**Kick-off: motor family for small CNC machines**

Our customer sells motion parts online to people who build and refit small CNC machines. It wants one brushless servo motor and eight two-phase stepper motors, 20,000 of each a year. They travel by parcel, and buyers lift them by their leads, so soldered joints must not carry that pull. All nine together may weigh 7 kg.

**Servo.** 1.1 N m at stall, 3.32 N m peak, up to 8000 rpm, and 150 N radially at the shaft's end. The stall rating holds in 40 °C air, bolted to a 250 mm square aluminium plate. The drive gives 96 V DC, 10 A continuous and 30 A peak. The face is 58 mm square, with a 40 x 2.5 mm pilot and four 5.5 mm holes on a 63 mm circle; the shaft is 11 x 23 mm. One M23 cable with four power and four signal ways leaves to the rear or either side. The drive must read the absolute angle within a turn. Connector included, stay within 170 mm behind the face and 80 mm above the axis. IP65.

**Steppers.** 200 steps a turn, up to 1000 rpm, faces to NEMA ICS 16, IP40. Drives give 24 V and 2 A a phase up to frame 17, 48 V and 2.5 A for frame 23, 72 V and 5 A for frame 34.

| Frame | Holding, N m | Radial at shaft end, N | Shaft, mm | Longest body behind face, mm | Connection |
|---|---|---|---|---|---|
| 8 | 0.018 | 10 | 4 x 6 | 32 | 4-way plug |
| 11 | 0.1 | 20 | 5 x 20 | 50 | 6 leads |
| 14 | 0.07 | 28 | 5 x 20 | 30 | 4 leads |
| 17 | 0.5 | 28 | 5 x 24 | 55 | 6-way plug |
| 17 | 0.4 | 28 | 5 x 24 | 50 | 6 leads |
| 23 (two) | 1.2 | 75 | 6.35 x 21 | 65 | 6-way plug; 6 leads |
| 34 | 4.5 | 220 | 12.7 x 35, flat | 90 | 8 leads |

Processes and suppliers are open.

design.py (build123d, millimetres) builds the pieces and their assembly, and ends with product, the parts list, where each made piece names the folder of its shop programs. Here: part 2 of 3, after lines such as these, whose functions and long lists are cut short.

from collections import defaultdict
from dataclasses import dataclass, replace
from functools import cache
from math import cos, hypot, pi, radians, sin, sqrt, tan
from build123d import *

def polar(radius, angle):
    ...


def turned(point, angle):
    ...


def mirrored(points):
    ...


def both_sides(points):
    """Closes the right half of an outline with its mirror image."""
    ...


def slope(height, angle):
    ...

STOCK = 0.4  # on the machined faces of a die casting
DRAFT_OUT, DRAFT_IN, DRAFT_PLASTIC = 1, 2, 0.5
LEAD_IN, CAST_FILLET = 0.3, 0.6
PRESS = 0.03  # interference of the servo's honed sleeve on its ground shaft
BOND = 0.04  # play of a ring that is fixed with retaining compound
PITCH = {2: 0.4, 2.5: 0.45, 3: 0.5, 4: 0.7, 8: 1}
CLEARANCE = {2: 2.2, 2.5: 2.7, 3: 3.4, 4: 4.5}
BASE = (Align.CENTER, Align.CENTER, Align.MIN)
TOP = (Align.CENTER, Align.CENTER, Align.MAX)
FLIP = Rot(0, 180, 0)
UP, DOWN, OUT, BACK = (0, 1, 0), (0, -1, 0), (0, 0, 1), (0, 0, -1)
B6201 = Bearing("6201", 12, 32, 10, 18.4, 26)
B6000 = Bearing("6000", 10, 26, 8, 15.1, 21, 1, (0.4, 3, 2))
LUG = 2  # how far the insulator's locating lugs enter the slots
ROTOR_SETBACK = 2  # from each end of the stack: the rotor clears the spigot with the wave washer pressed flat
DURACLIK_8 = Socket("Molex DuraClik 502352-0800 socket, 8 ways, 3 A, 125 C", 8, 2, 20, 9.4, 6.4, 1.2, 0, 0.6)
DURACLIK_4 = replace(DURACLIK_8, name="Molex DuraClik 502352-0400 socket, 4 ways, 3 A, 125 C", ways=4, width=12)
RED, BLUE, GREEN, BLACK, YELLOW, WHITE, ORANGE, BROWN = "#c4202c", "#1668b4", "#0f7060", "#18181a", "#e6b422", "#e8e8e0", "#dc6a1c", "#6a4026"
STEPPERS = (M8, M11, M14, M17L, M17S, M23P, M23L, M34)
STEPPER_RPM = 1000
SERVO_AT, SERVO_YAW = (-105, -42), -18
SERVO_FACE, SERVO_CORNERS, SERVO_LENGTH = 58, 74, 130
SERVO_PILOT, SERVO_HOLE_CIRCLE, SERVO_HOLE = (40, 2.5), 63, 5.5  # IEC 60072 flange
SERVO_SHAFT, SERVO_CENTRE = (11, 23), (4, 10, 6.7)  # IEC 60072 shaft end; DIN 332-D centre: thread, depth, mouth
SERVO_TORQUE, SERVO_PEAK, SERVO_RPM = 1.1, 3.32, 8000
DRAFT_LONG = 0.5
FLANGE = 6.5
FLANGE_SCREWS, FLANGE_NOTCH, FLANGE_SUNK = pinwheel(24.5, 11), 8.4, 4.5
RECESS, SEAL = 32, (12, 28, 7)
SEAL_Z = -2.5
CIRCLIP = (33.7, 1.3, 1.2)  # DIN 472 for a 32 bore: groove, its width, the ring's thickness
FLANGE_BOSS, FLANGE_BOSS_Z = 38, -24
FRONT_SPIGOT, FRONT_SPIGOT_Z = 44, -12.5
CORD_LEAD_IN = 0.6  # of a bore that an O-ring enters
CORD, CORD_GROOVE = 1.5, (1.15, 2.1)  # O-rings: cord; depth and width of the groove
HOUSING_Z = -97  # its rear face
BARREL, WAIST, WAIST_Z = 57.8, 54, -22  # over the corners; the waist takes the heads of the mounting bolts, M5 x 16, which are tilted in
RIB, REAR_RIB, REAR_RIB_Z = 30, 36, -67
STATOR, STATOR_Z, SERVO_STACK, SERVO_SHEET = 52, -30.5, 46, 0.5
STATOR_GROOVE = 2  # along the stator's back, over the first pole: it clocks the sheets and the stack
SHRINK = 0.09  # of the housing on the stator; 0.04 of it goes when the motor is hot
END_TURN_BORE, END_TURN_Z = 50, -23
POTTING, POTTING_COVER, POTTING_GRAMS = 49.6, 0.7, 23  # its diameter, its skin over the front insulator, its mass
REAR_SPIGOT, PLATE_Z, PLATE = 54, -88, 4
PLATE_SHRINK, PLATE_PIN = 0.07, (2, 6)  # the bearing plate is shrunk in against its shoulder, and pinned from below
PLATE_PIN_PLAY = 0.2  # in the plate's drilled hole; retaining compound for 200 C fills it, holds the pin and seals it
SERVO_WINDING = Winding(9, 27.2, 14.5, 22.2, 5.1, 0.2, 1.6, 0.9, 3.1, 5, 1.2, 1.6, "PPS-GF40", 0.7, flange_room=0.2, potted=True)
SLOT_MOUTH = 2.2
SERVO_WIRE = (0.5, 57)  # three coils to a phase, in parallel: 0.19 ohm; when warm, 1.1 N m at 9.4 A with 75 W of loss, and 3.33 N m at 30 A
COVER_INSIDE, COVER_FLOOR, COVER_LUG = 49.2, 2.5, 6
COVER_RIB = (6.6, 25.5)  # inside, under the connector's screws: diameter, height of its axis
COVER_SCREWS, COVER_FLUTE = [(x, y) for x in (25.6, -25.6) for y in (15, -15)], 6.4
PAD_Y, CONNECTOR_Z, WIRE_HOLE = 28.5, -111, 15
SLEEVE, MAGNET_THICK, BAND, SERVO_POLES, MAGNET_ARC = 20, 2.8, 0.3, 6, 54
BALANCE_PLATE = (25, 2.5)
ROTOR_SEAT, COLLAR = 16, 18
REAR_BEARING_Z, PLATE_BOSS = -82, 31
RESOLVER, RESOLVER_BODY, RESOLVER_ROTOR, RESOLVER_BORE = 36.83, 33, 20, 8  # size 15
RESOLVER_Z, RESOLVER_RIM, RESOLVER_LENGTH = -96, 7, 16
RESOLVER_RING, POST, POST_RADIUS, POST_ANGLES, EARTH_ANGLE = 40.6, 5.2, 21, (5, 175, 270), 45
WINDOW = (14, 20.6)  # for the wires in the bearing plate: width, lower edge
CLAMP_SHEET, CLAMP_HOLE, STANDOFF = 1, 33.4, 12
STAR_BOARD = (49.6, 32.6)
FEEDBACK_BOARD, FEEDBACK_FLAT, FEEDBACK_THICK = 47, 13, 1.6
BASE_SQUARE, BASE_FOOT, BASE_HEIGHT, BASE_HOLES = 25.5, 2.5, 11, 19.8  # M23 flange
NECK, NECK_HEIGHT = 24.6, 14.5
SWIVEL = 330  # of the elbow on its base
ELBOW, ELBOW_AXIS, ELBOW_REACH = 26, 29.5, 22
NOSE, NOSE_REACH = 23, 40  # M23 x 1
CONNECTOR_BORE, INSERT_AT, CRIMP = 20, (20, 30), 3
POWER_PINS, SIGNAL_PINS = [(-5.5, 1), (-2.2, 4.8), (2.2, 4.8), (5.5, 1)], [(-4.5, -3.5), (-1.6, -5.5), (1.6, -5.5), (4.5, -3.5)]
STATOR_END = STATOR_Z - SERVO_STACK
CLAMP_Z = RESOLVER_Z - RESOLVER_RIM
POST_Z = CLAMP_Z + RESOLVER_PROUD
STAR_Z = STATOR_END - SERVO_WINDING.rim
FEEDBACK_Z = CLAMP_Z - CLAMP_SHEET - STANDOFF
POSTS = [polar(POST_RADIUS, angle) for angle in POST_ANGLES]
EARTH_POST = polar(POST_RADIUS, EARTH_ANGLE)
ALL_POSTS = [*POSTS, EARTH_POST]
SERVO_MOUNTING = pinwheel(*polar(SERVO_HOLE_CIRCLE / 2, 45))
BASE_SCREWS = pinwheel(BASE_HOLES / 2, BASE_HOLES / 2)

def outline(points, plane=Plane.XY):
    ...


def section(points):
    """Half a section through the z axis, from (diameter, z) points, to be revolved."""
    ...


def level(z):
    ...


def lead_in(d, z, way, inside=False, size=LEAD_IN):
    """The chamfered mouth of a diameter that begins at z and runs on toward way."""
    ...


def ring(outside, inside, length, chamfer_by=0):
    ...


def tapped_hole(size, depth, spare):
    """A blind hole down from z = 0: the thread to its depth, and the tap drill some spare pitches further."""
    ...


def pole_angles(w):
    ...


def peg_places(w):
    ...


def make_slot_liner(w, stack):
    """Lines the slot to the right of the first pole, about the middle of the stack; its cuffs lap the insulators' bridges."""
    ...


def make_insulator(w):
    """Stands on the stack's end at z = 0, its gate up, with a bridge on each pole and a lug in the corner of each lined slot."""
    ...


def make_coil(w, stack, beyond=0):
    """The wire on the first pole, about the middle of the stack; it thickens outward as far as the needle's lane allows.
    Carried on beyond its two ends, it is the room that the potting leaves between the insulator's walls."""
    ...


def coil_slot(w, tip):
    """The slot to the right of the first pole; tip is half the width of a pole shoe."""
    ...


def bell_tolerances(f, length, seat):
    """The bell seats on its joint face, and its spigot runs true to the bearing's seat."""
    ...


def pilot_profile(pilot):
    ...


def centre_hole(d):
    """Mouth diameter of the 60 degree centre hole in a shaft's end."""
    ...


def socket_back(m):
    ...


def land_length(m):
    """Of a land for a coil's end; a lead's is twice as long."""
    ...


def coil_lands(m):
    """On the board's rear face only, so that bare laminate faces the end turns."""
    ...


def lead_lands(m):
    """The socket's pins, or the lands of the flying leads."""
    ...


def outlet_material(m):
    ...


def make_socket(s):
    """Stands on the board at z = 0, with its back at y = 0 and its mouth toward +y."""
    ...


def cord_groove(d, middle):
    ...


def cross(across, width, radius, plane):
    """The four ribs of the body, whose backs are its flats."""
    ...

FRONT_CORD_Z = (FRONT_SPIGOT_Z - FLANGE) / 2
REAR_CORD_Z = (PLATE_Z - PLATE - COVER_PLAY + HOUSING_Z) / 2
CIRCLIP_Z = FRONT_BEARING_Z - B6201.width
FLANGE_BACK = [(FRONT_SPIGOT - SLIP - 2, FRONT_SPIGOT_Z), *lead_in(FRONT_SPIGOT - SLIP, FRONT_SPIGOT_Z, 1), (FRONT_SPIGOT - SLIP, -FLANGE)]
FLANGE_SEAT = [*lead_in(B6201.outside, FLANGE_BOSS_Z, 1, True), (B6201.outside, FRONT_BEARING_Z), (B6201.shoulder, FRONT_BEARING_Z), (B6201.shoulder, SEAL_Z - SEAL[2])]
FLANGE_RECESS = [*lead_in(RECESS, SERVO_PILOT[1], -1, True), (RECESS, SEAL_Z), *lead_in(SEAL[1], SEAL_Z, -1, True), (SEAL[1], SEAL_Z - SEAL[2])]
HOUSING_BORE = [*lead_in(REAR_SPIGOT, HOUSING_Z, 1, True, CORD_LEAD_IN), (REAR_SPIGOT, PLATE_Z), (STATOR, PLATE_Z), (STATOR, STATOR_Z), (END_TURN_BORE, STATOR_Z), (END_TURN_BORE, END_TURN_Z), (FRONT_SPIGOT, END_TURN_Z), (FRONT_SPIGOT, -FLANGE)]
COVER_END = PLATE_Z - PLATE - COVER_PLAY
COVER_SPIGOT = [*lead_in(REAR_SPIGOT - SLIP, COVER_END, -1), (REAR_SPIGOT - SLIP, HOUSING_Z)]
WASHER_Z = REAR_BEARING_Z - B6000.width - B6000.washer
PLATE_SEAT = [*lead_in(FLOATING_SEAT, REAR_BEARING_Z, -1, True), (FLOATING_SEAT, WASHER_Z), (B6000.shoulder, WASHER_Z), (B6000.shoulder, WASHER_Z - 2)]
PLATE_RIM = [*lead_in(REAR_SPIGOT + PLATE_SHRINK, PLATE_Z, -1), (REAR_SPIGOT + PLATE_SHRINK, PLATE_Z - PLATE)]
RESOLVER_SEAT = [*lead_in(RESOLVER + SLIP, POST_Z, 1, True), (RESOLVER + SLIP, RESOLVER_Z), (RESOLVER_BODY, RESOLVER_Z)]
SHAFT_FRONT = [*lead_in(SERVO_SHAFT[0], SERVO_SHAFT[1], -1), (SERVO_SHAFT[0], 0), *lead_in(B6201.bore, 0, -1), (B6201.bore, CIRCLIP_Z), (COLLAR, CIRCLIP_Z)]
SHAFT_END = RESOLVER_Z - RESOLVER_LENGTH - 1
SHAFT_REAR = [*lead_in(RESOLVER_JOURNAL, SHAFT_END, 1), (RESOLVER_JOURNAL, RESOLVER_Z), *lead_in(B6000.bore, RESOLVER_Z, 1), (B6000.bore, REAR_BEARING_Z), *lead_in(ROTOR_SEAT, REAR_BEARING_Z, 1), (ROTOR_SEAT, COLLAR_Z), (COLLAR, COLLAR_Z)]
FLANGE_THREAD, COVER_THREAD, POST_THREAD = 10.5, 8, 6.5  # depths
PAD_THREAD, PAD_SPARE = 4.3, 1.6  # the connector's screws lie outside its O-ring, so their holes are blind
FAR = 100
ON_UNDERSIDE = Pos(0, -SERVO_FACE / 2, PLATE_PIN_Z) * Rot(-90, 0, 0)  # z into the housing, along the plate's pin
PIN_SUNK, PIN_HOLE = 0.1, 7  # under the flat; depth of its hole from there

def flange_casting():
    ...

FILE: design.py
def make_flange():
    top, (groove, width, _) = SERVO_PILOT[1], CIRCLIP
    with BuildPart() as part:
        add(flange_casting())
        revolve(section([(0, top + 1), (FAR, top + 1), (FAR, 0), *pilot_profile(SERVO_PILOT)[::-1], *FLANGE_RECESS, *FLANGE_SEAT[::-1], (FLANGE_BOSS + 1, FLANGE_BOSS_Z), (FLANGE_BOSS + 1, FLANGE_BOSS_Z - 1), (0, FLANGE_BOSS_Z - 1)]), Axis.Z, mode=Mode.SUBTRACT)
        revolve(section([*FLANGE_BACK, (FAR, -FLANGE), (FAR, FRONT_SPIGOT_Z - 1), (FLANGE_BACK[0][0], FRONT_SPIGOT_Z - 1)]), Axis.Z, mode=Mode.SUBTRACT)
        revolve(section(cord_groove(FRONT_SPIGOT, FRONT_CORD_Z)), Axis.Z, mode=Mode.SUBTRACT)
        with Locations((0, 0, CIRCLIP_Z)):
            Cylinder(groove / 2, width, align=TOP, mode=Mode.SUBTRACT)
        with Locations(*SERVO_MOUNTING):
            Hole(SERVO_HOLE / 2)
        with Locations(*FLANGE_SCREWS):
            Hole(CLEARANCE[4] / 2)
    return part.part


def housing_rear_core():
    """The long core, which is drawn to the rear; the die's front half forms the rest of the bore."""
    rear = HOUSING_Z - STOCK
    with BuildPart() as part:
        revolve(section([(0, rear), (REAR_SPIGOT - 0.8, rear), (REAR_SPIGOT - 1.3, PLATE_Z - STOCK), (STATOR - 0.6, PLATE_Z - STOCK), (STATOR - 2.2, STATOR_Z - STOCK),
                         (END_TURN_BORE - 0.6, STATOR_Z - STOCK), (END_TURN_BORE - 1.2, END_TURN_Z - STOCK), (0, END_TURN_Z - STOCK)]), Axis.Z)
    return part.part


def housing_casting():
    rear, front = HOUSING_Z - STOCK, STOCK - FLANGE
    lean = lambda z: 2 * slope(z - rear, DRAFT_LONG)
    with BuildPart() as part:
        with BuildSketch(Plane.XZ) as body:
            add(outline([(d / 2, z) for d, z in [(0, rear), (BARREL, rear), (BARREL - lean(WAIST_Z - 2), WAIST_Z - 2), (WAIST + 0.25, WAIST_Z), (WAIST, front), (0, front)]]))
            fillet([v for v in body.vertices() if abs(v.Y - WAIST_Z) < 3], 1.5)
        revolve(axis=Axis.Z)
        extrude(cross(SERVO_FACE, RIB, 1.8, level(rear)), amount=front - rear, taper=DRAFT_LONG)
        with BuildPart() as bosses:
            extrude(cross(SERVO_FACE, REAR_RIB, 2.5, level(rear)), amount=REAR_RIB_Z - rear, taper=DRAFT_LONG)
            fillet(bosses.edges().group_by(Axis.Z)[-1], 1)
        add(housing_rear_core(), mode=Mode.SUBTRACT)
        revolve(section([(0, front), (FRONT_SPIGOT - 0.6, front), (FRONT_SPIGOT - 1.5, END_TURN_Z - STOCK), (0, END_TURN_Z - STOCK)]), Axis.Z, mode=Mode.SUBTRACT)
    return part.part


def tap(size, depth, spare=3):
    with BuildPart() as part:
        revolve(section(tapped_hole(size, depth, spare)), Axis.Z)
    return part.part


def make_housing():
    with BuildPart() as part:
        add(housing_casting())
        revolve(section([(0, HOUSING_Z - 1), (FAR, HOUSING_Z - 1), (FAR, HOUSING_Z), *HOUSING_BORE[:-1], *lead_in(FRONT_SPIGOT, -FLANGE, -1, True, CORD_LEAD_IN)[::-1], (FAR, -FLANGE), (FAR, 0), (0, 0)]), Axis.Z, mode=Mode.SUBTRACT)
        with Locations(*[(x, y, -FLANGE) for x, y in FLANGE_SCREWS]):
            add(tap(4, FLANGE_THREAD), mode=Mode.SUBTRACT)
        with Locations(*[Pos(x, y, HOUSING_Z) * FLIP for x, y in COVER_SCREWS]):
            add(tap(3, COVER_THREAD), mode=Mode.SUBTRACT)
        with Locations(ON_UNDERSIDE):
            Cylinder(PLATE_PIN[0] / 2, PIN_HOLE, align=BASE, mode=Mode.SUBTRACT)
    return part.part


def cover_core():
    joint, (rib, height) = HOUSING_Z + STOCK, COVER_RIB
    with BuildPart() as part:
        floor = COVER_FLOOR - SERVO_LENGTH
        revolve(section([(0, joint), (COVER_INSIDE, joint), (COVER_INSIDE - 1, floor), (0, floor)]), Axis.Z)
        fillet(part.edges().sort_by(Axis.Z)[0], 1.5)
        with BuildSketch(level(joint)):
            with Locations(*both_sides([(BASE_HOLES / 2, height)])):
                Circle(rib / 2)
        extrude(amount=floor - joint, taper=-DRAFT_OUT, mode=Mode.SUBTRACT)
    return part.part


def cover_casting():
    joint, end, lug = HOUSING_Z + STOCK, COVER_END + STOCK, HOUSING_Z - COVER_LUG
    with BuildPart() as part:
        with BuildSketch(level(joint)):
            Circle(BARREL / 2)
        extrude(amount=-SERVO_LENGTH - joint, taper=DRAFT_LONG)
        with BuildSketch(level(joint)):
            RectangleRounded(REAR_RIB, SERVO_FACE, 2.5)
            RectangleRounded(SERVO_FACE, 2 * COVER_SCREWS[0][1] - COVER_FLUTE + 1, 1.5)
        extrude(amount=-SERVO_LENGTH - joint, taper=DRAFT_LONG)
        extrude(cross(SERVO_FACE, REAR_RIB, 2.5, level(joint)), amount=joint - lug, dir=(0, 0, -1), taper=DRAFT_LONG)
        with BuildSketch(level(lug)):
            with Locations(*COVER_SCREWS):
                Circle(COVER_FLUTE / 2)
        extrude(amount=-SERVO_LENGTH - lug, taper=-DRAFT_LONG, mode=Mode.SUBTRACT)
        revolve(section([(COVER_INSIDE, joint), (REAR_SPIGOT + 1, joint), (REAR_SPIGOT + 0.7, end), (COVER_INSIDE + 0.2, end)]), Axis.Z)
        add(cover_core(), mode=Mode.SUBTRACT)
    return part.part


ON_PAD = Pos(0, PAD_Y, CONNECTOR_Z) * Rot(-90, 0, 0)  # z up from the cover's top, y to the rear


def make_cover():
    end = COVER_END
    with BuildPart() as part:
        add(cover_casting())
        revolve(section([(0, end), *COVER_SPIGOT, (FAR, HOUSING_Z), (FAR, end + 1), (0, end + 1)]), Axis.Z, mode=Mode.SUBTRACT)
        revolve(section(cord_groove(REAR_SPIGOT, REAR_CORD_Z)), Axis.Z, mode=Mode.SUBTRACT)
        with Locations(*COVER_SCREWS):
            Hole(CLEARANCE[3] / 2, SERVO_LENGTH)
        with Locations(ON_PAD):
            Box(FAR, FAR, 1, align=BASE, mode=Mode.SUBTRACT)
            Hole(WIRE_HOLE / 2, 8)
            with Locations(*BASE_SCREWS):
                add(tap(3, PAD_THREAD, PAD_SPARE), mode=Mode.SUBTRACT)
    return part.part


def plate_cores():
    """What the die's front half forms under the parting: the end of the bearing's pocket, and the hole for the shaft."""
    with BuildPart() as part:
        revolve(section([(0, PLATE_Z + STOCK), (B6000.outside - 1.2, PLATE_Z + STOCK), (B6000.outside - 1.4, WASHER_Z + STOCK), (B6000.shoulder - 0.8, WASHER_Z + STOCK), (B6000.shoulder - 1, WASHER_Z - 2), (0, WASHER_Z - 2)]), Axis.Z)
    return [part.part]


def plate_casting():
    front, back, top, end, floor = PLATE_Z + STOCK, PLATE_Z - PLATE - STOCK, REAR_BEARING_Z + STOCK, POST_Z - STOCK, WASHER_Z - 2
    with BuildPart() as part:
        revolve(section([(B6000.outside - 0.7, top), (PLATE_BOSS, top), (PLATE_BOSS + 0.5, front), (REAR_SPIGOT + 1, front), (REAR_SPIGOT + 0.8, back), (RESOLVER_RING + 0.4, back), (RESOLVER_RING, end),
                         (RESOLVER - 0.6, end), (RESOLVER - 1.1, RESOLVER_Z - STOCK), (RESOLVER_BODY + 0.2, RESOLVER_Z - STOCK), (RESOLVER_BODY, floor), (0, floor), (0, front), (B6000.outside - 1.2, front)]), Axis.Z)
        with BuildSketch(level(back)):
            with Locations(*ALL_POSTS):
                Circle(POST / 2 + 0.2)
        extrude(amount=end - back, taper=DRAFT_OUT)
        with BuildSketch(level(front)):
            with Locations((0, WINDOW[1])):
                RectangleRounded(WINDOW[0], 10, 1.5, align=(Align.CENTER, Align.MIN))
        extrude(amount=back - front, taper=-DRAFT_OUT, mode=Mode.SUBTRACT)
        add(plate_cores(), mode=Mode.SUBTRACT)
    return part.part


PLATE_LAND = 49  # the rim is faced down to this diameter


def make_bearing_plate():
    back = PLATE_Z - PLATE
    with BuildPart() as part:
        add(plate_casting())
        revolve(section([(0, REAR_BEARING_Z + 1), (PLATE_BOSS + 1, REAR_BEARING_Z + 1), (PLATE_BOSS + 1, REAR_BEARING_Z), *PLATE_SEAT, (0, PLATE_SEAT[-1][1])]), Axis.Z, mode=Mode.SUBTRACT)
        revolve(section([(PLATE_LAND, PLATE_Z + 1), (PLATE_LAND, PLATE_Z), *PLATE_RIM, (PLATE_LAND, back), (PLATE_LAND, back - 1), (FAR, back - 1), (FAR, PLATE_Z + 1)]), Axis.Z, mode=Mode.SUBTRACT)
        revolve(section([(0, POST_Z - 1), (FAR, POST_Z - 1), (FAR, POST_Z), *RESOLVER_SEAT, (0, RESOLVER_Z)]), Axis.Z, mode=Mode.SUBTRACT)
        with Locations(*[Pos(x, y, POST_Z) * FLIP for x, y in ALL_POSTS]):
            add(tap(2.5, POST_THREAD), mode=Mode.SUBTRACT)
        with Locations(ON_UNDERSIDE):
            Cylinder((PLATE_PIN[0] + PLATE_PIN_PLAY) / 2, PIN_HOLE, align=BASE, mode=Mode.SUBTRACT)
    return part.part


def servo_slots():
    w = SERVO_WINDING
    tip = w.bore / 2 * sin(radians(w.half) - SLOT_MOUTH / w.bore)
    return [[turned(p, angle) for p in coil_slot(w, tip)] for angle in pole_angles(w)]


def servo_iron():
    with BuildSketch() as sketch:
        Circle((STATOR + SHRINK) / 2)
        Circle(SERVO_WINDING.bore / 2, mode=Mode.SUBTRACT)
        add([outline(slot) for slot in servo_slots()], mode=Mode.SUBTRACT)
        with Locations((0, STATOR / 2)):
            Circle(STATOR_GROOVE / 2, mode=Mode.SUBTRACT)
    return sketch.sketch


def make_servo_lamination():
    with BuildPart() as part:
        extrude(servo_iron(), amount=SERVO_SHEET)
    return part.part


def make_potting():
    """Fills the slots and the room round the end turns up to the star board, and leads the coils' heat to the iron."""
    w, front = SERVO_WINDING, STATOR_Z + SERVO_WINDING.rim + POTTING_COVER
    with BuildPart() as part:
        with Locations((0, 0, STAR_Z)):
            add(ring(POTTING, w.bore, front - STAR_Z))
        extrude(servo_iron().moved(Pos(0, 0, STATOR_END)), amount=SERVO_STACK, mode=Mode.SUBTRACT)
        with Locations(Pos(0, 0, STATOR_Z), Pos(0, 0, STATOR_END) * FLIP):
            add(make_insulator(w), mode=Mode.SUBTRACT)
        with Locations(*[Pos(0, 0, STATOR_END + SERVO_STACK / 2) * Rot(0, 0, angle) for angle in pole_angles(w)]):
            add(make_slot_liner(w, SERVO_STACK), mode=Mode.SUBTRACT)
            add(make_coil(w, SERVO_STACK, w.paper / 2), mode=Mode.SUBTRACT)
        with Locations(ON_SENSOR):
            add(make_thermistor(), mode=Mode.SUBTRACT)
        with BuildSketch(level(STAR_Z)):  # round the coils' ends and the sensor's leads
            with Locations(*STAR_COILS):
                Circle(SERVO_WIRE[0] / 2 + 0.05)
        extrude(amount=w.rim - w.wall - 1, mode=Mode.SUBTRACT)
        with BuildSketch(level(STAR_Z)):
            with Locations(*SENSOR_LEADS):
                Circle(SIGNAL_LEAD / 2)
        extrude(amount=w.rim, mode=Mode.SUBTRACT)
    return part.part


def make_servo_shaft():
    (thread, depth, mouth), tip = SERVO_CENTRE, SERVO_SHAFT[1]
    with BuildPart() as part:
        revolve(section([(0, tip), *SHAFT_FRONT, *SHAFT_REAR[::-1], (centre_hole(RESOLVER_BORE), SHAFT_END), (0, SHAFT_END + slope(centre_hole(RESOLVER_BORE) / 2, 60))]), Axis.Z)
        with Locations((0, 0, tip)):
            add(tap(thread, depth), mode=Mode.SUBTRACT)
            Cone(0, mouth / 2, slope(mouth / 2, 60), align=TOP, mode=Mode.SUBTRACT)
    return part.part


def make_sleeve():
    return ring(SLEEVE, ROTOR_SEAT - PRESS, SERVO_STACK, LEAD_IN)


def make_balance_plate():
    return ring(BALANCE_PLATE[0], ROTOR_SEAT + BOND, BALANCE_PLATE[1], LEAD_IN)


GLUE_LINE = 0.03


def make_arc_magnet():
    with BuildPart() as part:
        with BuildSketch():
            Circle(SLEEVE / 2 + MAGNET_THICK)
            Circle(SLEEVE / 2 + GLUE_LINE, mode=Mode.SUBTRACT)
            add(outline([(0, 0), *(polar(SLEEVE, 90 + side * MAGNET_ARC / 2) for side in (-1, 1))]), mode=Mode.INTERSECT)
        extrude(amount=SERVO_STACK / 2)
    return part.part


def make_band():
    return ring(SLEEVE + 2 * (MAGNET_THICK + BAND), SLEEVE + 2 * MAGNET_THICK, SERVO_STACK)


def make_circlip():
    """DIN 472, sprung into its groove."""
    groove, _, thick = CIRCLIP
    with BuildPart() as part:
        with BuildSketch():
            Circle(groove / 2)
            with Locations((0, 0.6)):
                Circle(groove / 2 - 2.6, mode=Mode.SUBTRACT)
            with Locations(*both_sides([polar(groove / 2 - 2.8, 68)])):
                Circle(2.4)
                Circle(1.1, mode=Mode.SUBTRACT)
            Rectangle(6, groove, align=(Align.CENTER, Align.MIN), mode=Mode.SUBTRACT)
        extrude(amount=thick)
    return part.part


GARTER, GARTER_WIRE = 19, 1.4


def make_lip_seal():
    """DIN 3760 A, open side out. z = 0 is its outer face."""
    d, outside, width = SEAL
    lip = GARTER - GARTER_WIRE
    with BuildPart() as part:
        revolve(section([(outside, 0), (outside, -width), (d + 3, -width), (d + 3, -3.5), (d, -2), (d, -1.6), (d + 2, 0), (lip, 0), (lip, -5), (outside - 5, -5), (outside - 5, 0)]), Axis.Z)
    return part.part


def make_cord(bore, cord):
    with BuildPart() as part:
        Torus((bore + cord) / 2, cord / 2)
    return part.part


def make_resolver_stator():
    with BuildPart() as part:
        Cylinder(RESOLVER / 2, RESOLVER_RIM, align=TOP)
        Cylinder(RESOLVER_BODY / 2, RESOLVER_LENGTH, align=TOP)
        Hole(RESOLVER_ROTOR / 2 + 0.3)
    return part.part


def make_resolver_rotor():
    return ring(RESOLVER_ROTOR, RESOLVER_BORE, RESOLVER_LENGTH, LEAD_IN)


def clamp_outline():
    """Three ears, and a scallop that leaves the earth screw to itself."""
    radius = RESOLVER / 2 + 0.7
    with BuildSketch() as sketch:
        Circle(radius)
        with Locations(*POSTS):
            Circle(POST / 2)
        with Locations(EARTH_POST):
            Circle(POST / 2 + 0.2, mode=Mode.SUBTRACT)
        fillet([v for v in sketch.vertices() if abs(hypot(v.X, v.Y) - radius) < 0.01 and min(hypot(v.X - x, v.Y - y) for x, y in ALL_POSTS) < POST], 1.5)
    return sketch.sketch


def make_resolver_clamp():
    with BuildPart() as part:
        extrude(clamp_outline(), amount=CLAMP_SHEET)
        Hole(CLAMP_HOLE / 2)
        with Locations(*POSTS):
            Hole(CLEARANCE[2.5] / 2)
    return part.part


def make_standoff():
    with BuildPart() as part:
        with BuildSketch():
            RegularPolygon(2, 6, major_radius=False)
        extrude(amount=STANDOFF)
        Cylinder(1.25, 6, align=TOP)
        with Locations((0, 0, STANDOFF)):
            Hole(1.25, 6)
    return part.part


LUG_SHEET, LUG_REACH, LUG_BARREL = 0.6, 4.2, 3.5


def make_earth_lug():
    """A ring terminal whose barrel is bent up, away from the plate."""
    with BuildPart() as part:
        Cylinder(2.4, LUG_SHEET, align=BASE)
        with Locations((LUG_REACH / 2, 0)):
            Box(LUG_REACH, 2.4, LUG_SHEET, align=BASE)
        Hole(CLEARANCE[2.5] / 2)
        with Locations((LUG_REACH, 0)):
            Cylinder(1.4, LUG_BARREL, align=BASE)
    return part.part


LOCK_WASHER = (4.8, 2.7, 0.45)  # serrated, drawn pressed flat


def make_lock_washer():
    return ring(*LOCK_WASHER)


SENSOR_ANGLE, SENSOR_RADIUS, SENSOR_BODY = 90 + SERVO_WINDING.half, 18.5, (3, 8)  # in the lane between two coils
ON_SENSOR = Pos(*polar(SENSOR_RADIUS, SENSOR_ANGLE), STATOR_END) * Rot(0, 0, SENSOR_ANGLE)
SENSOR_LEADS = [polar(SENSOR_RADIUS + side, SENSOR_ANGLE) for side in (-0.5, 0.5)]


def make_thermistor():
    with BuildPart() as part:
        Box(SENSOR_BODY[0], SERVO_WINDING.lane, SENSOR_BODY[1], align=BASE)
    return part.part


# The star board's holes: (places, drill). The sensor's insulated leads pass through a plain one.
STAR_COILS = [polar(18.4, 90 + angle + side) for angle in pole_angles(SERVO_WINDING) for side in (-8, 8)]
STAR_PHASES = [polar(22.4, angle) for angle in (81, 90, 99)]
STAR_HOLES = ((STAR_COILS, 0.9), (STAR_PHASES, 1.5), ([polar(SENSOR_RADIUS, SENSOR_ANGLE)], 2), (peg_places(SERVO_WINDING), SERVO_WINDING.peg_hole))


def make_star_board():
    with BuildPart() as part:
        add(ring(*STAR_BOARD, SERVO_WINDING.board))
        for places, drill in STAR_HOLES:
            with Locations(*places):
                Hole(drill / 2)
    return part.part


# The feedback board's sockets, along its flat: one for resolver and thermistor, one for the link to the drive
SOCKETS_Y = 3
FEEDBACK_SOCKETS = {"sensors": (DURACLIK_8, 7), "link": (DURACLIK_4, -11)}
BOARD_SCREWS = mirrored(POSTS)


def socket_pins(s, x, y):
    return [(x + (k - (s.ways - 1) / 2) * s.pitch, y + s.pin) for k in range(s.ways)]


def make_feedback_board():
    with BuildPart() as part:
        with BuildSketch():
            Circle(FEEDBACK_BOARD / 2)
            with Locations((0, FEEDBACK_FLAT)):
                Rectangle(FAR, FAR, align=(Align.CENTER, Align.MIN), mode=Mode.SUBTRACT)
        extrude(amount=FEEDBACK_THICK)
        with Locations(*BOARD_SCREWS):
            Hole(CLEARANCE[2.5] / 2)
    return part.part


PLUG_PROUD = 2.5


@cache
def make_plug(s):
    """The crimp housing that fills a socket's mouth, in the socket's coordinates."""
    with BuildPart() as part:
        with Locations((0, 0.35 * s.length, s.height / 2)):
            Box(s.width - 1.2, 0.65 * s.length + PLUG_PROUD, s.height - 1.2, align=(Align.CENTER, Align.MIN, Align.CENTER))
        with Locations((0, s.length, s.height / 2)):
            Box(s.width, PLUG_PROUD, s.height - 1.2, align=(Align.CENTER, Align.MIN, Align.CENTER))
        add(make_socket(s), mode=Mode.SUBTRACT)
    return part.part


def make_connector_base():
    with BuildPart() as part:
        with BuildSketch():
            RectangleRounded(BASE_SQUARE, BASE_SQUARE, 2.5)
        extrude(amount=BASE_HEIGHT)
        chamfer(part.edges().group_by(Axis.Z)[-1], 1)
        Cylinder(NECK / 2, NECK_HEIGHT, align=BASE)
        Cylinder(CONNECTOR_BORE / 2, NECK_HEIGHT + 3, align=BASE)
        with Locations((0, -BASE_SQUARE / 2)):  # the block of the swivel's end stop
            Box(ELBOW_RIB + 2, 3, NECK_HEIGHT - 0.2, align=(Align.CENTER, Align.MIN, Align.MIN))
        with BuildSketch(level(BASE_FOOT)):
            for k, place in enumerate(BASE_SCREWS):
                with Locations(place):
                    Circle(3.1)
                    Rectangle(6, 6.2, align=(Align.MIN, Align.CENTER), rotation=45 + 90 * k)
        extrude(amount=NECK_HEIGHT, mode=Mode.SUBTRACT)
        Hole(WIRE_HOLE / 2)
        with Locations(*BASE_SCREWS):
            Hole(1.6)
        revolve(section([(WIRE_HOLE + 2, 0), (WIRE_HOLE + 2 + 2 * CORD_GROOVE[1], 0), (WIRE_HOLE + 2 + 2 * CORD_GROOVE[1], CORD_GROOVE[0]), (WIRE_HOLE + 2, CORD_GROOVE[0])]), Axis.Z, mode=Mode.SUBTRACT)
    return part.part


PHASE_LEAD, SIGNAL_LEAD, BUNG = 1.8, 0.8, 4
PHASE_WAYS, EARTH_WAY, LINK_WAYS = [(x, 0) for x, _ in STAR_PHASES[::-1]], (4, 4), [(x, 5.6) for x in (-2.7, -1.2, 0.3, 1.8)]  # through the bung


def make_wire_bung():
    """Grips the wires in the connector's base, so that the elbow's twist stays off their joints."""
    with BuildPart() as part:
        Cone(WIRE_HOLE / 2 + 0.2, WIRE_HOLE / 2 + 0.1, BUNG, align=BASE)
        for places, lead in (([*PHASE_WAYS, EARTH_WAY], PHASE_LEAD), (LINK_WAYS, SIGNAL_LEAD)):
            with Locations(*places):
                Hole(lead / 2 - 0.05)
    return part.part


def along_barrel(y):
    """A plane across the connector's barrel; its normal points to the rear."""
    return Plane((0, y, ELBOW_AXIS), x_dir=(1, 0, 0), z_dir=(0, 1, 0))


def elbow_body(under=0):
    """The angled housing's outside, or what lies so far under its skin."""
    r, top = ELBOW / 2 - under, ELBOW_AXIS + ELBOW / 2 - 0.5 - under
    with BuildPart() as part:
        with BuildSketch(level(NECK_HEIGHT)):
            Circle(r - 0.2)
        extrude(amount=top + 1 - NECK_HEIGHT)
        with BuildSketch(level(RIB_FOOT)):
            RectangleRounded(ELBOW_RIB - 2 * under, r + 1.5, 1, align=(Align.CENTER, Align.MAX))
        extrude(amount=top + 1 - RIB_FOOT)
        with BuildSketch(along_barrel(-ELBOW)):
            Circle(r)
            Rectangle(2 * ELBOW, 2 * ELBOW, align=(Align.CENTER, Align.MIN))
        extrude(amount=2 * ELBOW, mode=Mode.INTERSECT)
        with BuildSketch(along_barrel(0)):
            Circle(r)
        extrude(amount=ELBOW_REACH)
        chamfer(part.faces().sort_by(Axis.Y)[-1].edges(), 1)
        extrude(outline(ELBOW_GUSSET, Plane.YZ), amount=r - 0.8, both=True)
        extrude(outline([(FAR, top), (1.5 - r, top), (-r - 2, top - 3.5), (-r - 2, FAR), (FAR, FAR)], Plane.YZ), amount=ELBOW, both=True, mode=Mode.SUBTRACT)
    return part.part


ELBOW_RIB, RIB_FOOT, ELBOW_GUSSET = 6, 17, [(0, 16), (10.5, 22), (10.5, 30), (0, 33)]
HOOD_SEAM = [(14, 17), (10, 24), (0, 34.5), (-3, 34), (-16, 38.5)]


def make_connector_elbow():
    with BuildPart() as part:
        add(elbow_body())
        with BuildPart(mode=Mode.SUBTRACT):
            extrude(outline([*HOOD_SEAM, *((y + 0.3, z + 0.5) for y, z in HOOD_SEAM[::-1])], Plane.YZ), amount=ELBOW, both=True)
            add(elbow_body(0.6), mode=Mode.SUBTRACT)
        with BuildSketch(along_barrel(ELBOW_REACH)):
            Circle(NOSE / 2)
        extrude(amount=NOSE_REACH - ELBOW_REACH)
        chamfer(part.edges().sort_by(Axis.Y)[-1], 0.7)
        with BuildSketch(along_barrel(-3)):
            Circle(CONNECTOR_BORE / 2 - 0.5)
        extrude(amount=NOSE_REACH + 3, mode=Mode.SUBTRACT)
        Cylinder(CONNECTOR_BORE / 2, ELBOW_AXIS + 4, align=BASE, mode=Mode.SUBTRACT)
    return part.part


def make_connector_insert():
    with BuildPart() as part:
        with BuildSketch(along_barrel(INSERT_AT[0])):
            Circle(CONNECTOR_BORE / 2 - 0.5)
            for places, d in ((POWER_PINS, 2), (SIGNAL_PINS, 1)):
                with Locations(*places):
                    Circle(d / 2, mode=Mode.SUBTRACT)
        extrude(amount=INSERT_AT[1] - INSERT_AT[0])
    return part.part


def make_contact(d):
    """A pin with its crimp barrel behind z = 0."""
    with BuildPart() as part:
        Cylinder(d / 2, NOSE_REACH - INSERT_AT[0] - 2, align=BASE)
        fillet(part.edges().sort_by(Axis.Z)[-1], 0.4 * d)
        Cylinder(d / 2 + 0.4, CRIMP, align=TOP)
    return part.part


# ---------------------------------------------------------------- where the copies stand, and how they go together
PLACES = defaultdict(list)  # piece: the place of each copy
TOLERANCES = {}
PIECES, BODIES, JOINS, JOINTS, DRIVES, TOOLS, CABLES, ORDER, MOUNTED = {}, {"frames": []}, [], [], [], [], [], [], []
COPPER, IVORY = "copper", "#eeeadc plastic"


def made(name, material, finish, **more):
    PIECES[name] = {"folder": name.lower().replace(" ", "_"), "material": material, "finish": finish, **more}
    return name

def bought(name, article, finish=None, **more):
    PIECES[name] = {"bought": article, **({"finish": finish} if finish else {}), **more}
    return name


class Motor:
    """Notes the copies, joins, cables and steps of one motor, all given in the motor's own coordinates."""

    def __init__(self, name, at):
        self.name, self.at, self.rotor = name, at, BODIES.setdefault(f"{name} rotor", [])

    def point(self, p):
        return [round(v, 3) for v in (self.at * Pos(*p)).position]

    def way(self, v):
        return [round(a - b, 4) for a, b in zip((self.at * Pos(*Vector(v).normalized())).position, self.at.position)]

    def copy(self, piece, place, turns=False):
        PLACES[piece].append(self.at * (place if isinstance(place, Location) else Pos(0, 0, place)))
        name = f"{piece}-{len(PLACES[piece])}"
        if turns:
            self.rotor.append(name)
        return name

    def put(self, copies, way=None, travel=0):
        step = {"put": [copies] if isinstance(copies, str) else copies}
        return {**step, "from": self.way(way), "travel": travel} if way else step

    def cable(self, d, colour, *points, start="frames"):
        finish = colour if colour == COPPER else f"{colour} plastic"
        CABLES.append({"d": d, "finish": finish, "through": [["frames" if k else start, self.point(p), self.way(v)] for k, (p, v) in enumerate(points)]})

    def bearing(self, b, z, shaft):
        """Both rings, standing on z; the inner one is pressed on the shaft."""
        inner = self.copy(bought(f"Inner ring {b.name}", f"BEARING {b.name}"), z, turns=True)
        outer = self.copy(bought(f"Outer ring {b.name}", f"BEARING {b.name}"), z)
        JOINS.append([inner, shaft, "press"])
        return [inner, outer]

    def socket(self, s, place, board, piece="Socket"):
        name = self.copy(bought(f"{piece} {s.ways} way", s.name, IVORY, material="PA6"), place)
        JOINS.append([name, board, "solder"])
        return name

    def wave_washer(self, s, z):
        article = f"split wave spring, clings in a {s.outside:g} bore, {s.inside:g} inside, strip {s.strip:g}, {s.waves} waves, free height {s.free:g}, {s.newtons:.0f} N at {s.fitted:g}"
        return self.copy(bought(f"Wave washer {s.name}", article, "blackened steel", material="spring steel", flexible=True), z)

    def dowel(self, size, place, turns=False):
        d, length = size
        return self.copy(bought(f"Dowel {d}x{length}", f"ISO2338 {d}x{length}", "stainless steel", material="stainless steel 304"), place, turns)

    def wound_stator(self, w, size, lamination, sheet, front, stack, own, wire):
        """The bonded stack with its slot liners, insulators and coils; gives the laminations, the rear insulator, the coils and the steps."""
        core = [self.copy(lamination, front - (k + 1) * sheet) for k in range(round(stack / sheet))]
        on_poles = [Pos(0, 0, front - stack / 2) * Rot(0, 0, angle) for angle in pole_angles(w)]
        paper = bought(f"Slot liner {own}", f"class F slot insulation strip, aramid paper and polyester film, {w.paper} thick, creased and cut to length", "#e8dcb0 plastic", material="PET", flexible=True)
        liners = [self.copy(paper, place) for place in on_poles]
        insulator = made(f"Insulator {size}", w.plastic, "white plastic")
        ends = [self.copy(insulator, end * Rot(0, 0, -w.gate_angle)) for end in (Pos(0, 0, front), Pos(0, 0, front - stack) * FLIP)]
        metres = wire[1] * w.turn(stack) / 1000
        coil = bought(f"Coil {own}", f"enamelled copper wire {wire[0]} mm, class F, {wire[1]} turns", COPPER, material=COPPER, grams=round(7 * metres * wire[0] ** 2, 1))
        coils = [self.copy(coil, place) for place in on_poles]
        JOINS.extend([a, b, "glue"] for a, b in zip(core, core[1:]))  # bonding varnish
        JOINS.extend([c, end, "tie"] for c in coils for end in ends)
        steps = [self.put(core[0]), *(self.put(c, BACK, 2) for c in core[1:]), self.put(liners, BACK, stack + 5), self.put(ends[0], OUT, 2 * LUG), self.put(ends[1], BACK, 2 * LUG), {"put": coils, "in_place": "wound"}]
        return core, ends[1], coils, steps

    def axis(self, stator, rotor, shaft, tip, rated, peak, rpm, newtons):
        JOINTS.append({"name": self.name, "type": "hinge", "on": "frames", "moves": f"{self.name} rotor", "at": self.point((0, 0, 0)), "axis": self.way(OUT)})
        DRIVES.append({"joint": self.name, "by": [stator, rotor], "rated": rated, "peak": peak, "speed": 6 * rpm})
        TOOLS.append({"on": shaft, "at": self.point((0, 0, tip)), "payload_kg": round(newtons / 9.81, 1)})


def hank_point(m, angle, spread, phase):
    """A point of the hank: angle round it from the front, and a wire's place in the bundle."""
    h = m.hank
    along = Vector(sin(radians(h.yaw)), 0, cos(radians(h.yaw)))
    outward = along * cos(radians(angle)) + Vector(UP) * sin(radians(angle))
    side = along.cross(Vector(UP))
    point = Vector(0, h.centre[1], -h.centre[0]) + outward * (h.radius + spread * cos(radians(phase))) + side * spread * sin(radians(phase))
    return point, Vector(UP) * cos(radians(angle)) - along * sin(radians(angle))


def flying_leads(motor, m, z):
    """From the board's lands through the grommet, and twice round the hank, which twists half a turn each time."""
    h, top = m.hank, m.frame.face / 2 + m.outlet[1]
    for k, (colour, (x, y)) in enumerate(zip(h.colours, lead_lands(m))):
        loops = [hank_point(m, angle, h.bundle, 180 * k / m.ways + angle / 2) for angle in range(-20, 745, 45)]
        motor.cable(h.wire, colour, ((x, y - land_length(m) / 2, z - h.wire / 2), UP), ((x, top + 0.5, z - h.wire / 2), UP), *loops)
    ties = []
    for angle in h.ties:
        (middle, along), (outside, _) = hank_point(m, angle, 0, 0), hank_point(m, angle, 1, 0)
        tie = bought(f"Tie {m.name}", "cable tie 2.5 x 100, nylon", "black plastic", material="PA6")
        ties.append(motor.copy(tie, Location(Plane(middle, x_dir=outside - middle, z_dir=along))))
    return {"put": ties, "in_place": "tied"}


def coil_wires(motor, m):
    """Each phase is four coils in series: jumpers on the front end turns, and the ends brought round the board's edge to its lands."""
    w, d = m.frame.winding, m.wire[0]
    radius = w.inner / cos(radians(w.half)) + 0.1 + d / 2
    front, back = -m.frame.front, -m.frame.front - m.stack
    round_at = lambda angle, z, sense: ((*polar(radius, 90 + angle), z), (*polar(sense, 180 + angle), 0))
    taps = {4: (0, 3), 6: (0, 2, 3), 8: (0, 1, 2, 3)}[m.ways]
    places = iter(coil_lands(m))
    for chain in ((2, 0, 6, 4), (1, 3, 5, 7)):
        for k, (pole, after) in enumerate(zip(chain, chain[1:])):
            sense = 1 if (after - pole) % w.poles == 2 else -1
            if not (m.ways == 8 and k == 1):
                motor.cable(d, COPPER, *(round_at(45 * (pole + sense * step), front + w.top + lift, sense) for step, lift in ((0, d / 2), (1, 1.6 * d), (2, d / 2))))
        for pole in (chain[k] for k in taps):
            x, y = next(places)
            sense = 1 if pole <= 4 else -1
            end, behind = max(45 * pole if sense > 0 else 360 - 45 * pole, 45) + 5, back - w.rim - w.board
            arc = [round_at(sense * angle, behind - 0.7 * d, sense) for angle in range(35, end, 45)]
            down = [(round_at(sense * end, back - w.top, sense)[0], OUT)] if pole else [(round_at(end, back - w.rim, 1)[0], OUT), *(round_at(angle, back - w.top - d / 2, -1) for angle in (35, 5))]
            motor.cable(d, COPPER, ((x, y, behind - d / 2), (-sense, 0, 0)), *arc, *down)


def build_stepper(m, y):
    f, w, b, own = m.frame, m.frame.winding, m.frame.bearing, m.shares or m.name
    motor = Motor(f"NEMA {m.name}", Pos(0, y, f.face / 2) * Location(Plane.YZ))
    back, reach = -f.front - m.stack, m.length + m.shaft[1]

    # stator, terminal board and lead outlet
    lamination = made(f"Stator lamination {f.size}", "electrical steel M400-50A" if f.sheet == 0.5 else "electrical steel M270-35A", "black paint")
    core, insulator, coils, steps = motor.wound_stator(w, f.size, lamination, f.sheet, -f.front, m.stack, own, m.wire)
    board_z = back - w.rim - w.board
    board = motor.copy(made(f"Terminal board {m.name}", "FR4", "green plastic"), board_z)
    JOINS.append([board, insulator, "glue"])
    steps.append(motor.put(board, BACK, 5))
    if m.socket:
        socket = motor.socket(m.socket, Pos(0, socket_back(m), back - w.rim), board)
        steps[-1:] = [{"group": f"{m.name} board", "steps": [motor.put(board), motor.put(socket, OUT, 5)]}, motor.put(f"@{m.name} board", BACK, 12)]
    name = f"Plug housing {m.name}" if m.socket else f"Grommet {m.name}"
    outlet = motor.copy(made(name, outlet_material(m), IVORY if m.white else "black rubber"), back)
    steps.append(motor.put(outlet, UP, 15))
    ORDER.append({"group": f"{m.name} stator", "steps": steps})

    # rotor: north cup, magnet, south cup; a second pair is turned round, so that like cups meet. One pin lines them all up.
    shaft = motor.copy(made(f"Shaft {own}", "stainless steel 303", "stainless steel"), 0, turns=True)
    lamination = made(f"Rotor lamination {f.size}", PIECES[lamination]["material"], "steel")
    pairs, thick, across = m.magnets
    bought(f"Magnet {own}", f"NdFeB ring magnet N35SH, {across} x {thick}, axially magnetised", "nickel", material="NdFeB", grams=round(0.0075 * pi / 4 * thick * (across**2 - f.rotor_seat**2 - f.index[0] ** 2), 1))
    count = round((m.stack - 2 * ROTOR_SETBACK - pairs * thick) / (2 * pairs * f.sheet))
    z, magnets, steps = -f.front - ROTOR_SETBACK, [], [motor.put(shaft)]
    pin = motor.dowel((f.index[0], m.pin), Pos(0, f.index[1], -f.front - (m.stack + m.pin) / 2), turns=True)
    for half in range(2 * pairs):
        south = half in (1, 2)
        cup = [motor.copy(lamination, Pos(0, 0, z - k * f.sheet) * FLIP if south else z - (k + 1) * f.sheet, turns=True) for k in range(count)]
        z -= count * f.sheet
        JOINS.extend([a, c, "glue"] for a, c in zip(cup, cup[1:]))  # bonding varnish
        JOINS.extend([c, shaft, "press"] for c in cup)
        steps += [{"group": f"{m.name} cup {half + 1}", "steps": [motor.put(cup[0]), *(motor.put(c, BACK, 2) for c in cup[1:])]}, motor.put(f"@{m.name} cup {half + 1}", BACK, m.length)]
        if half == 0:
            JOINS.append([pin, cup[-1], "glue"])
            steps.append(motor.put(pin, BACK, m.length))
        if half % 2 == 0:
            z -= thick
            magnets.append(motor.copy(f"Magnet {own}", z, turns=True))
            JOINS.append([magnets[-1], cup[-1], "magnet"])
            steps.append(motor.put(magnets[-1], BACK, m.length))
    spacer = motor.copy(made(f"Spacer {f.size}", "PA6", "black plastic"), Pos(0, 0, z) * FLIP, turns=True)
    front_bearing, rear_bearing = motor.bearing(b, -f.seat - b.width, shaft), motor.bearing(b, m.tail, shaft)
    ORDER.append({"group": f"{m.name} rotor", "steps": [*steps, motor.put(spacer, BACK, f.rear + 5), motor.put(front_bearing, OUT, reach), motor.put(rear_bearing, BACK, b.width + 2)]})

    # bells and through screws
    threads = lambda places, length: [{"male": False, "d": f.screw, "pitch": PITCH[f.screw], "from": [x, y, 0], "to": [x, y, -length]} for x, y in places]
    front_bell = motor.copy(made(f"Front bell {own}", "aluminium A380", "aluminium", **({} if f.ear else {"threads": threads(f.screws, f.front)})), 0)
    rear_bell = motor.copy(made(f"Rear bell {f.size}", "aluminium A380", "aluminium", **({"threads": threads(mirrored(f.screws), f.rear)} if f.ear else {})), Pos(0, 0, -m.length) * FLIP)
    TOLERANCES.update({f"Front bell {own}": bell_tolerances(f, f.front, f.seat), f"Rear bell {f.size}": bell_tolerances(f, f.rear, f.rear_seat)})
    TOLERANCES[f"Stator lamination {f.size}"] = {"features": [{"at": [0, 0, f.sheet / 2], "d": f.winding.bore, "size": "H6"}]}
    washer = motor.wave_washer(b.spring, m.tail - b.washer)
    size = f"M{f.screw:g}x{m.screw_length}"
    if not f.ear:
        thread = {"male": True, "d": f.screw, "pitch": PITCH[f.screw], "from": [0, 0, 0], "to": [0, 0, -m.screw_length]}
        screw = bought(f"Pan screw {size}", f"cross-recessed pan head screw DIN 7985 {size}" + (", made to length" if m.screw_length % 5 else ""), "zinc steel", material="steel", threads=[thread])
    else:
        screw = bought(f"Cap screw {size}", f"ISO4762 {size}", "blackened steel")
    screws = [motor.copy(screw, Pos(x, y, -f.sunk) if f.ear else Pos(x, y, f.sunk - m.length) * FLIP) for x, y in f.screws]
    ORDER.extend([motor.put(front_bell, UP, f.face), motor.put(f"@{m.name} rotor", BACK, reach), motor.put(f"@{m.name} stator", BACK, m.length),
                  {"group": f"{m.name} rear", "steps": [motor.put(rear_bell), motor.put(washer, OUT, f.rear + 2)]},
                  motor.put(f"@{m.name} rear", BACK, f.rear + 5), motor.put(screws, OUT if f.ear else BACK, m.screw_length + 5)])
    coil_wires(motor, m)
    if m.hank:
        ORDER.append(flying_leads(motor, m, board_z))
    MOUNTED.append(front_bell)
    motor.axis(coils[0], magnets[0], shaft, m.shaft[1], m.torque, m.torque, STEPPER_RPM, SHAFT_LOAD[f.size])


SHAFT_LOAD = {8: 10, 11: 20, 14: 28, 17: 28, 23: 75, 34: 220, "servo": 150}  # radial, N


ON_FEEDBACK = Pos(0, 0, FEEDBACK_Z) * FLIP
ON_EARTH_POST = Pos(*EARTH_POST, POST_Z) * Rot(0, 0, EARTH_ANGLE - 84) * FLIP


def servo_wires(motor):
    w = SERVO_WINDING
    crown, star = STATOR_END - w.top, STAR_Z - w.board
    pin = lambda p: ((p[0], PAD_Y + ELBOW_AXIS - p[1], CONNECTOR_Z - INSERT_AT[0] + CRIMP), OUT)
    drop = lambda x, behind: [((x, y, CONNECTOR_Z - behind), DOWN) for y in (PAD_Y + NECK_HEIGHT, PAD_Y)]
    gap = WINDOW[1] + 1.6  # between the resolver's ring and the cover
    plug = {}
    for name, (s, x) in FEEDBACK_SOCKETS.items():
        plug[name] = [((-px, SOCKETS_Y + s.length + PLUG_PROUD, FEEDBACK_Z - FEEDBACK_THICK - s.height / 2), DOWN) for px, _ in socket_pins(s, x, 0)]
    for x, y in STAR_COILS:
        motor.cable(SERVO_WIRE[0], COPPER, ((x, y, crown + 0.5), BACK), ((x, y, STAR_Z), BACK))
    for p, (x, y), colour in zip(POWER_PINS, STAR_PHASES[::-1], (BLUE, BROWN, BLACK)):
        motor.cable(PHASE_LEAD, colour, pin(p), *drop(x, 0), ((x, gap, CONNECTOR_Z + 6.5), OUT), ((x, gap, PLATE_Z), OUT), ((x, y, star), OUT), start="connector")
    motor.cable(PHASE_LEAD, YELLOW, pin(POWER_PINS[3]), *drop(*EARTH_WAY), (tuple((ON_EARTH_POST * Pos(LUG_REACH, 0, LUG_BARREL)).position), OUT), start="connector")
    for p, way, end, colour in zip(SIGNAL_PINS, LINK_WAYS, plug["link"][::-1], (RED, BLACK, WHITE, BLUE)):
        motor.cable(SIGNAL_LEAD, colour, pin(p), *drop(*way), end, start="connector")
    for end, colour in zip(plug["sensors"], (RED, BLACK, YELLOW, BLUE, WHITE, ORANGE)):
        x, rear = end[0][0], RESOLVER_Z - RESOLVER_LENGTH
        motor.cable(SIGNAL_LEAD, colour, ((x, sqrt((RESOLVER_BODY / 2) ** 2 - x**2), rear + 0.6), UP), ((x, 18.5, FEEDBACK_Z), BACK), end)
    for (x, y), lane, end in zip(SENSOR_LEADS, (-5.2, -6.2), plug["sensors"][6:]):
        motor.cable(SIGNAL_LEAD, WHITE, ((x, y, STATOR_END), BACK), ((x, y, star), BACK), ((lane, gap - 0.5, PLATE_Z + 0.5), BACK), ((lane, gap - 0.5, CLAMP_Z - 3), BACK), ((end[0][0], 18, FEEDBACK_Z), BACK), end)


def build_servo():
    w = SERVO_WINDING
    motor = Motor("servo", Pos(*SERVO_AT, SERVO_FACE / 2) * Rot(0, 0, SERVO_YAW) * Location(Plane.YZ))
    casting = lambda name, finish, threads=(): motor.copy(made(name, "aluminium A380", finish, **({"threads": threads} if threads else {})), 0)
    thread = lambda d, start, end: {"male": False, "d": d, "pitch": PITCH[d], "from": list(start), "to": list(end)}
    cap_screw = lambda d, length: bought(f"Cap screw M{d:g}x{length}", f"ISO4762 M{d:g}x{length}", "blackened steel")
    cord = lambda name, bore, place: motor.copy(bought(name, f"ORING {bore:g}x{CORD}", "black rubber", material="rubber FKM"), place)
    flange = casting("Flange", "aluminium")
    housing = casting("Housing", "black paint", [*(thread(4, (x, y, -FLANGE), (x, y, -FLANGE - FLANGE_THREAD)) for x, y in FLANGE_SCREWS), *(thread(3, (x, y, HOUSING_Z), (x, y, HOUSING_Z + COVER_THREAD)) for x, y in COVER_SCREWS)])
    cover = casting("Cover", "black paint", [thread(3, (x, PAD_Y, CONNECTOR_Z + z), (x, PAD_Y - PAD_THREAD, CONNECTOR_Z + z)) for x, z in BASE_SCREWS])
    plate = casting("Bearing plate", "aluminium", [thread(2.5, (x, y, POST_Z), (x, y, POST_Z + POST_THREAD)) for x, y in ALL_POSTS])

    # stator, potted and shrunk into the housing
    lamination = made("Servo lamination", "electrical steel M400-50A", "steel")
    core, insulator, coils, steps = motor.wound_stator(w, "servo", lamination, SERVO_SHEET, STATOR_Z, SERVO_STACK, "servo", SERVO_WIRE)
    sensor = motor.copy(bought("Thermistor", "PT1000 winding sensor, class F, in a reinforced sleeve for 2.5 kV, with PTFE leads", "blue plastic", material="epoxy"), ON_SENSOR)
    star = motor.copy(made("Star board", "FR4", "green plastic"), STAR_Z - w.board)
    potting = motor.copy(bought("Potting", "filled epoxy potting resin, class H, 1 W/mK, poured under vacuum", "black plastic", material="epoxy", grams=POTTING_GRAMS), 0)
    JOINS.extend([[sensor, coils[1], "glue"], [star, insulator, "glue"], *([potting, c, "glue"] for c in (*coils, star)), *([c, housing, "press"] for c in core)])
    ORDER.append({"group": "servo stator", "steps": [*steps, motor.put(sensor, BACK, 15), motor.put(star, BACK, 5), {"put": [potting], "in_place": "poured"}]})

    # rotor
    shaft = motor.copy(made("Servo shaft", "steel C45", "steel"), 0, turns=True)
    sleeve = motor.copy(made("Rotor sleeve", "free-cutting steel 11SMnPb30", "steel"), STATOR_END, turns=True)
    plates = [motor.copy(made("Balance plate", "brass C360", "brass"), z, turns=True) for z in (STATOR_Z, STATOR_END - BALANCE_PLATE[1])]
    magnet = bought("Arc magnet", "NdFeB arc magnet N42SH, radially magnetised", "nickel", material="NdFeB", grams=5.1)
    arcs = [[(motor.copy(magnet, Pos(0, 0, z) * Rot(0, 0, 360 * k / SERVO_POLES), turns=True), (*polar(1, 90 + 360 * k / SERVO_POLES), 0)) for k in range(SERVO_POLES)] for z in (STATOR_END, STATOR_END + SERVO_STACK / 2)]
    magnets = [pair for row in arcs for pair in row]
    band = motor.copy(bought("Magnet band", "resin-impregnated glass banding tape", "#b8892e plastic", material="glass fibre", grams=2.1), STATOR_END, turns=True)
    front_bearing, rear_bearing = motor.bearing(B6201, CIRCLIP_Z, shaft), motor.bearing(B6000, REAR_BEARING_Z - B6000.width, shaft)
    JOINS.extend([[sleeve, shaft, "press"], *([c, shaft, "glue"] for c in plates), *([c, sleeve, "glue"] for c, _ in magnets), *([band, c, "tie"] for c, _ in magnets)])
    ORDER.append({"group": "servo rotor", "steps": [
        motor.put(shaft), *(motor.put(c, BACK, 90) for c in (plates[0], sleeve)), *(motor.put(c, way, 10) for c, way in magnets), motor.put(plates[1], BACK, 45),
        {"put": [band], "in_place": "wound"}, motor.put(rear_bearing, BACK, 35)]})

    # flange, with the locked bearing
    circlip = motor.copy(bought("Circlip", "retaining ring DIN 472 32 x 1.2", "blackened steel", material="spring steel", flexible=True), CIRCLIP_Z - CIRCLIP[2])
    front_cord = cord("Flange O-ring", FRONT_SPIGOT - 2 * CORD, FRONT_CORD_Z)
    seal = motor.copy(bought("Lip seal", "radial shaft seal DIN 3760 A 12 x 28 x 7 FKM", "black rubber", material="rubber FKM"), SEAL_Z)
    garter = motor.copy(bought("Garter spring", PIECES["Lip seal"]["bought"], "stainless steel", material="stainless steel 304"), SEAL_Z - GARTER_WIRE / 2)
    flange_screws = [motor.copy(cap_screw(4, 10), Pos(x, y, -FLANGE_SUNK)) for x, y in FLANGE_SCREWS]
    JOINS.append([seal, flange, "press"])
    ORDER.append({"group": "servo front", "steps": [motor.put(flange), motor.put(front_bearing, BACK, 16), motor.put(circlip, BACK, 5), motor.put(front_cord, BACK, 18), motor.put("@servo rotor", BACK, 50)]})

    # bearing plate, resolver and feedback board
    washer = motor.wave_washer(B6000.spring, WASHER_Z)
    plate_pin = motor.dowel(PLATE_PIN, ON_UNDERSIDE * Pos(0, 0, PIN_SUNK))
    JOINS.extend([[plate, housing, "press"], [plate_pin, housing, "press"], [plate_pin, plate, "glue"]])
    resolver = "brushless two-pole resolver, size 15, 8 mm hollow shaft, 7 V 10 kHz, ratio 0.5, 155 C"
    resolver_rotor = motor.copy(bought("Resolver rotor", resolver, "steel", material="steel", grams=25), RESOLVER_Z - RESOLVER_LENGTH, turns=True)
    resolver_stator = motor.copy(bought("Resolver stator", resolver, "steel", material="steel", grams=55), RESOLVER_Z)
    clamp = motor.copy(made("Resolver clamp", "galvanised steel DX51D", "zinc steel"), CLAMP_Z - CLAMP_SHEET)
    standoff = bought("Standoff", f"hexagon spacer M2.5 x {STANDOFF}, male and female", "brass", material="brass", threads=[{**thread(2.5, (0, 0, 0), (0, 0, -6)), "male": True}, thread(2.5, (0, 0, STANDOFF), (0, 0, STANDOFF - 6))])
    standoffs = [motor.copy(standoff, Pos(x, y, CLAMP_Z - CLAMP_SHEET) * FLIP) for x, y in POSTS]
    board = motor.copy(made("Feedback board", "FR4", "green plastic"), ON_FEEDBACK)
    small_screw = bought("Pan screw M2.5x6", "ISO7045 M2.5x6", "zinc steel")
    board_screws = [motor.copy(small_screw, Pos(x, y, FEEDBACK_Z - FEEDBACK_THICK) * FLIP) for x, y in POSTS]
    lug = motor.copy(bought("Earth lug", "ring terminal M2.5 for 1.5 mm2, angled", "tin", material=COPPER), ON_EARTH_POST)
    lock_washer = motor.copy(bought("Lock washer", "serrated conical lock washer for M2.5, pre-assembled on its screw", "zinc steel", material="spring steel"), ON_EARTH_POST * Pos(0, 0, LUG_SHEET))
    earth_screw = motor.copy(small_screw, ON_EARTH_POST * Pos(0, 0, LUG_SHEET + LOCK_WASHER[2]))
    on_board = [(s, ON_FEEDBACK * Pos(x, SOCKETS_Y, FEEDBACK_THICK)) for s, x in FEEDBACK_SOCKETS.values()]
    sockets = [motor.socket(s, place, board, "Feedback socket") for s, place in on_board]
    plugs = [motor.copy(bought(f"Plug {s.ways} way", f"Molex DuraClik ISL keyed plug, {s.ways} ways, 125 C, with crimp contacts", IVORY, material="PA6"), place) for s, place in on_board]
    JOINS.extend([plug, socket, "press"] for plug, socket in zip(plugs, sockets))  # they hold by their contacts and a latch
    JOINS.append([resolver_rotor, shaft, "glue"])

    # cover and connector
    rear_cord = cord("Cover O-ring", REAR_SPIGOT - 2 * CORD, REAR_CORD_Z)
    cover_screws = [motor.copy(cap_screw(3, 12), Pos(x, y, HOUSING_Z - COVER_LUG) * FLIP) for x, y in COVER_SCREWS]
    base_cord = cord("Connector O-ring", WIRE_HOLE + 2.5, ON_PAD * Pos(0, 0, CORD_GROOVE[0] / 2))
    receptacle = "M23 angled swivel receptacle with friction ring and end stops, flange 25.5 square"
    base = motor.copy(bought("Connector base", receptacle, "chrome", material="zinc", grams=28), ON_PAD)
    bung = motor.copy(made("Wire bung", "silicone", "black rubber"), ON_PAD)
    JOINS.append([bung, base, "press"])
    base_screws = [motor.copy(cap_screw(3, 6), ON_PAD * Pos(x, y, BASE_FOOT)) for x, y in BASE_SCREWS]
    elbow = motor.copy(bought("Connector elbow", receptacle, "chrome", material="zinc", grams=70), ON_PAD)
    insert = motor.copy(bought("Connector insert", "M23 hybrid insert, 4 power and 4 signal ways, 630 V 30 A", "black plastic", material="PA6"), ON_PAD)
    barrel = ON_PAD * Location(along_barrel(INSERT_AT[0]))
    contacts = [motor.copy(bought(name, f"crimp pin {d} mm, gold plated", "gold", material="brass"), barrel * Pos(*p)) for name, d, places in (("Power pin", 2, POWER_PINS), ("Signal pin", 1, SIGNAL_PINS)) for p in places]
    JOINS.extend([[insert, elbow, "press"], *([c, insert, "press"] for c in contacts)])  # insert and pins latch by spring clips, which are not drawn
    BODIES["connector"] = [elbow, insert, *contacts]
    JOINTS.append({"name": "connector", "type": "hinge", "on": "frames", "moves": "connector", "at": motor.point((0, PAD_Y + NECK_HEIGHT, CONNECTOR_Z)), "axis": motor.way(UP), "range": [-SWIVEL / 2, SWIVEL / 2], "holds_by": [elbow, base]})
    ORDER.extend([
        {"group": "servo plate", "steps": [motor.put(plate), motor.put(washer, OUT, 12)]},
        motor.put(housing), motor.put("@servo stator", BACK, 80), motor.put("@servo plate", BACK, 20), motor.put(plate_pin, DOWN, 8),
        motor.put("@servo front", OUT, 115), motor.put(flange_screws, OUT, 15), motor.put([seal, garter], OUT, 35),
        motor.put([resolver_rotor, resolver_stator], BACK, 20), motor.put(clamp, BACK, 12), motor.put(standoffs, BACK, 12),
        motor.put(lug, BACK, 15), motor.put(lock_washer, BACK, 15), motor.put(earth_screw, BACK, 15),
        {"group": "feedback board", "steps": [motor.put(board), motor.put(sockets, BACK, 5)]}, motor.put("@feedback board", BACK, 8), motor.put(board_screws, BACK, 10), motor.put(plugs, UP, 10),
        {"group": "servo cover", "steps": [motor.put(cover), motor.put(rear_cord, OUT, 5)]}, motor.put("@servo cover", BACK, 35), motor.put(cover_screws, BACK, 30),
        {"group": "servo base", "steps": [motor.put(base), motor.put(bung, DOWN, 6)]},
        motor.put(base_cord, UP, 5), motor.put("@servo base", UP, 5), motor.put(base_screws, UP, 20), motor.put(elbow, UP, 8),
        {"group": "servo insert", "steps": [motor.put(insert), motor.put(contacts, OUT, 20)]}, motor.put("@servo insert", BACK, 25)])
    servo_wires(motor)
    MOUNTED.append(flange)
    motor.axis(coils[0], magnets[0][0], shaft, SERVO_SHAFT[1], SERVO_TORQUE, SERVO_PEAK, SERVO_RPM, SHAFT_LOAD["servo"])


def build_all():
    build_servo()
    edge = 0
    for m in STEPPERS:
        build_stepper(m, edge + m.gap + m.frame.face / 2)
        edge += m.gap + m.frame.face


def copies(piece, name):
    return [place * piece for place in PLACES[name]]


if __name__ == "__main__":
    build_all()
    assembly = Compound(children=[
        # servo
        *copies(make_flange(), "Flange"),  # Flange
        *copies(make_housing(), "Housing"),  # Housing
        *copies(make_cover(), "Cover"),  # Cover
        *copies(make_bearing_plate(), "Bearing plate"),  # Bearing plate
        *copies(make_servo_lamination(), "Servo lamination"),  # Servo lamination
        *copies(make_insulator(SERVO_WINDING), "Insulator servo"),  # Insulator servo
        *copies(make_coil(SERVO_WINDING, SERVO_STACK), "Coil servo"),  # Coil servo
        *copies(make_slot_liner(SERVO_WINDING, SERVO_STACK), "Slot liner servo"),  # Slot liner servo
        *copies(make_thermistor(), "Thermistor"),  # Thermistor
        *copies(make_potting(), "Potting"),  # Potting
        *copies(make_star_board(), "Star board"),  # Star board
        *copies(make_servo_shaft(), "Servo shaft"),  # Servo shaft
        *copies(make_sleeve(), "Rotor sleeve"),  # Rotor sleeve
        *copies(make_balance_plate(), "Balance plate"),  # Balance plate
        *copies(make_arc_magnet(), "Arc magnet"),  # Arc magnet
        *copies(make_band(), "Magnet band"),  # Magnet band
        *copies(make_circlip(), "Circlip"),  # Circlip
        *copies(make_lip_seal(), "Lip seal"),  # Lip seal
        *copies(make_cord(GARTER - GARTER_WIRE, GARTER_WIRE), "Garter spring"),  # Garter spring
        *copies(make_cord(FRONT_SPIGOT - 2 * CORD, CORD), "Flange O-ring"),  # Flange O-ring
        *copies(make_cord(REAR_SPIGOT - 2 * CORD, CORD), "Cover O-ring"),  # Cover O-ring
        *copies(make_cord(WIRE_HOLE + 2.5, CORD), "Connector O-ring"),  # Connector O-ring
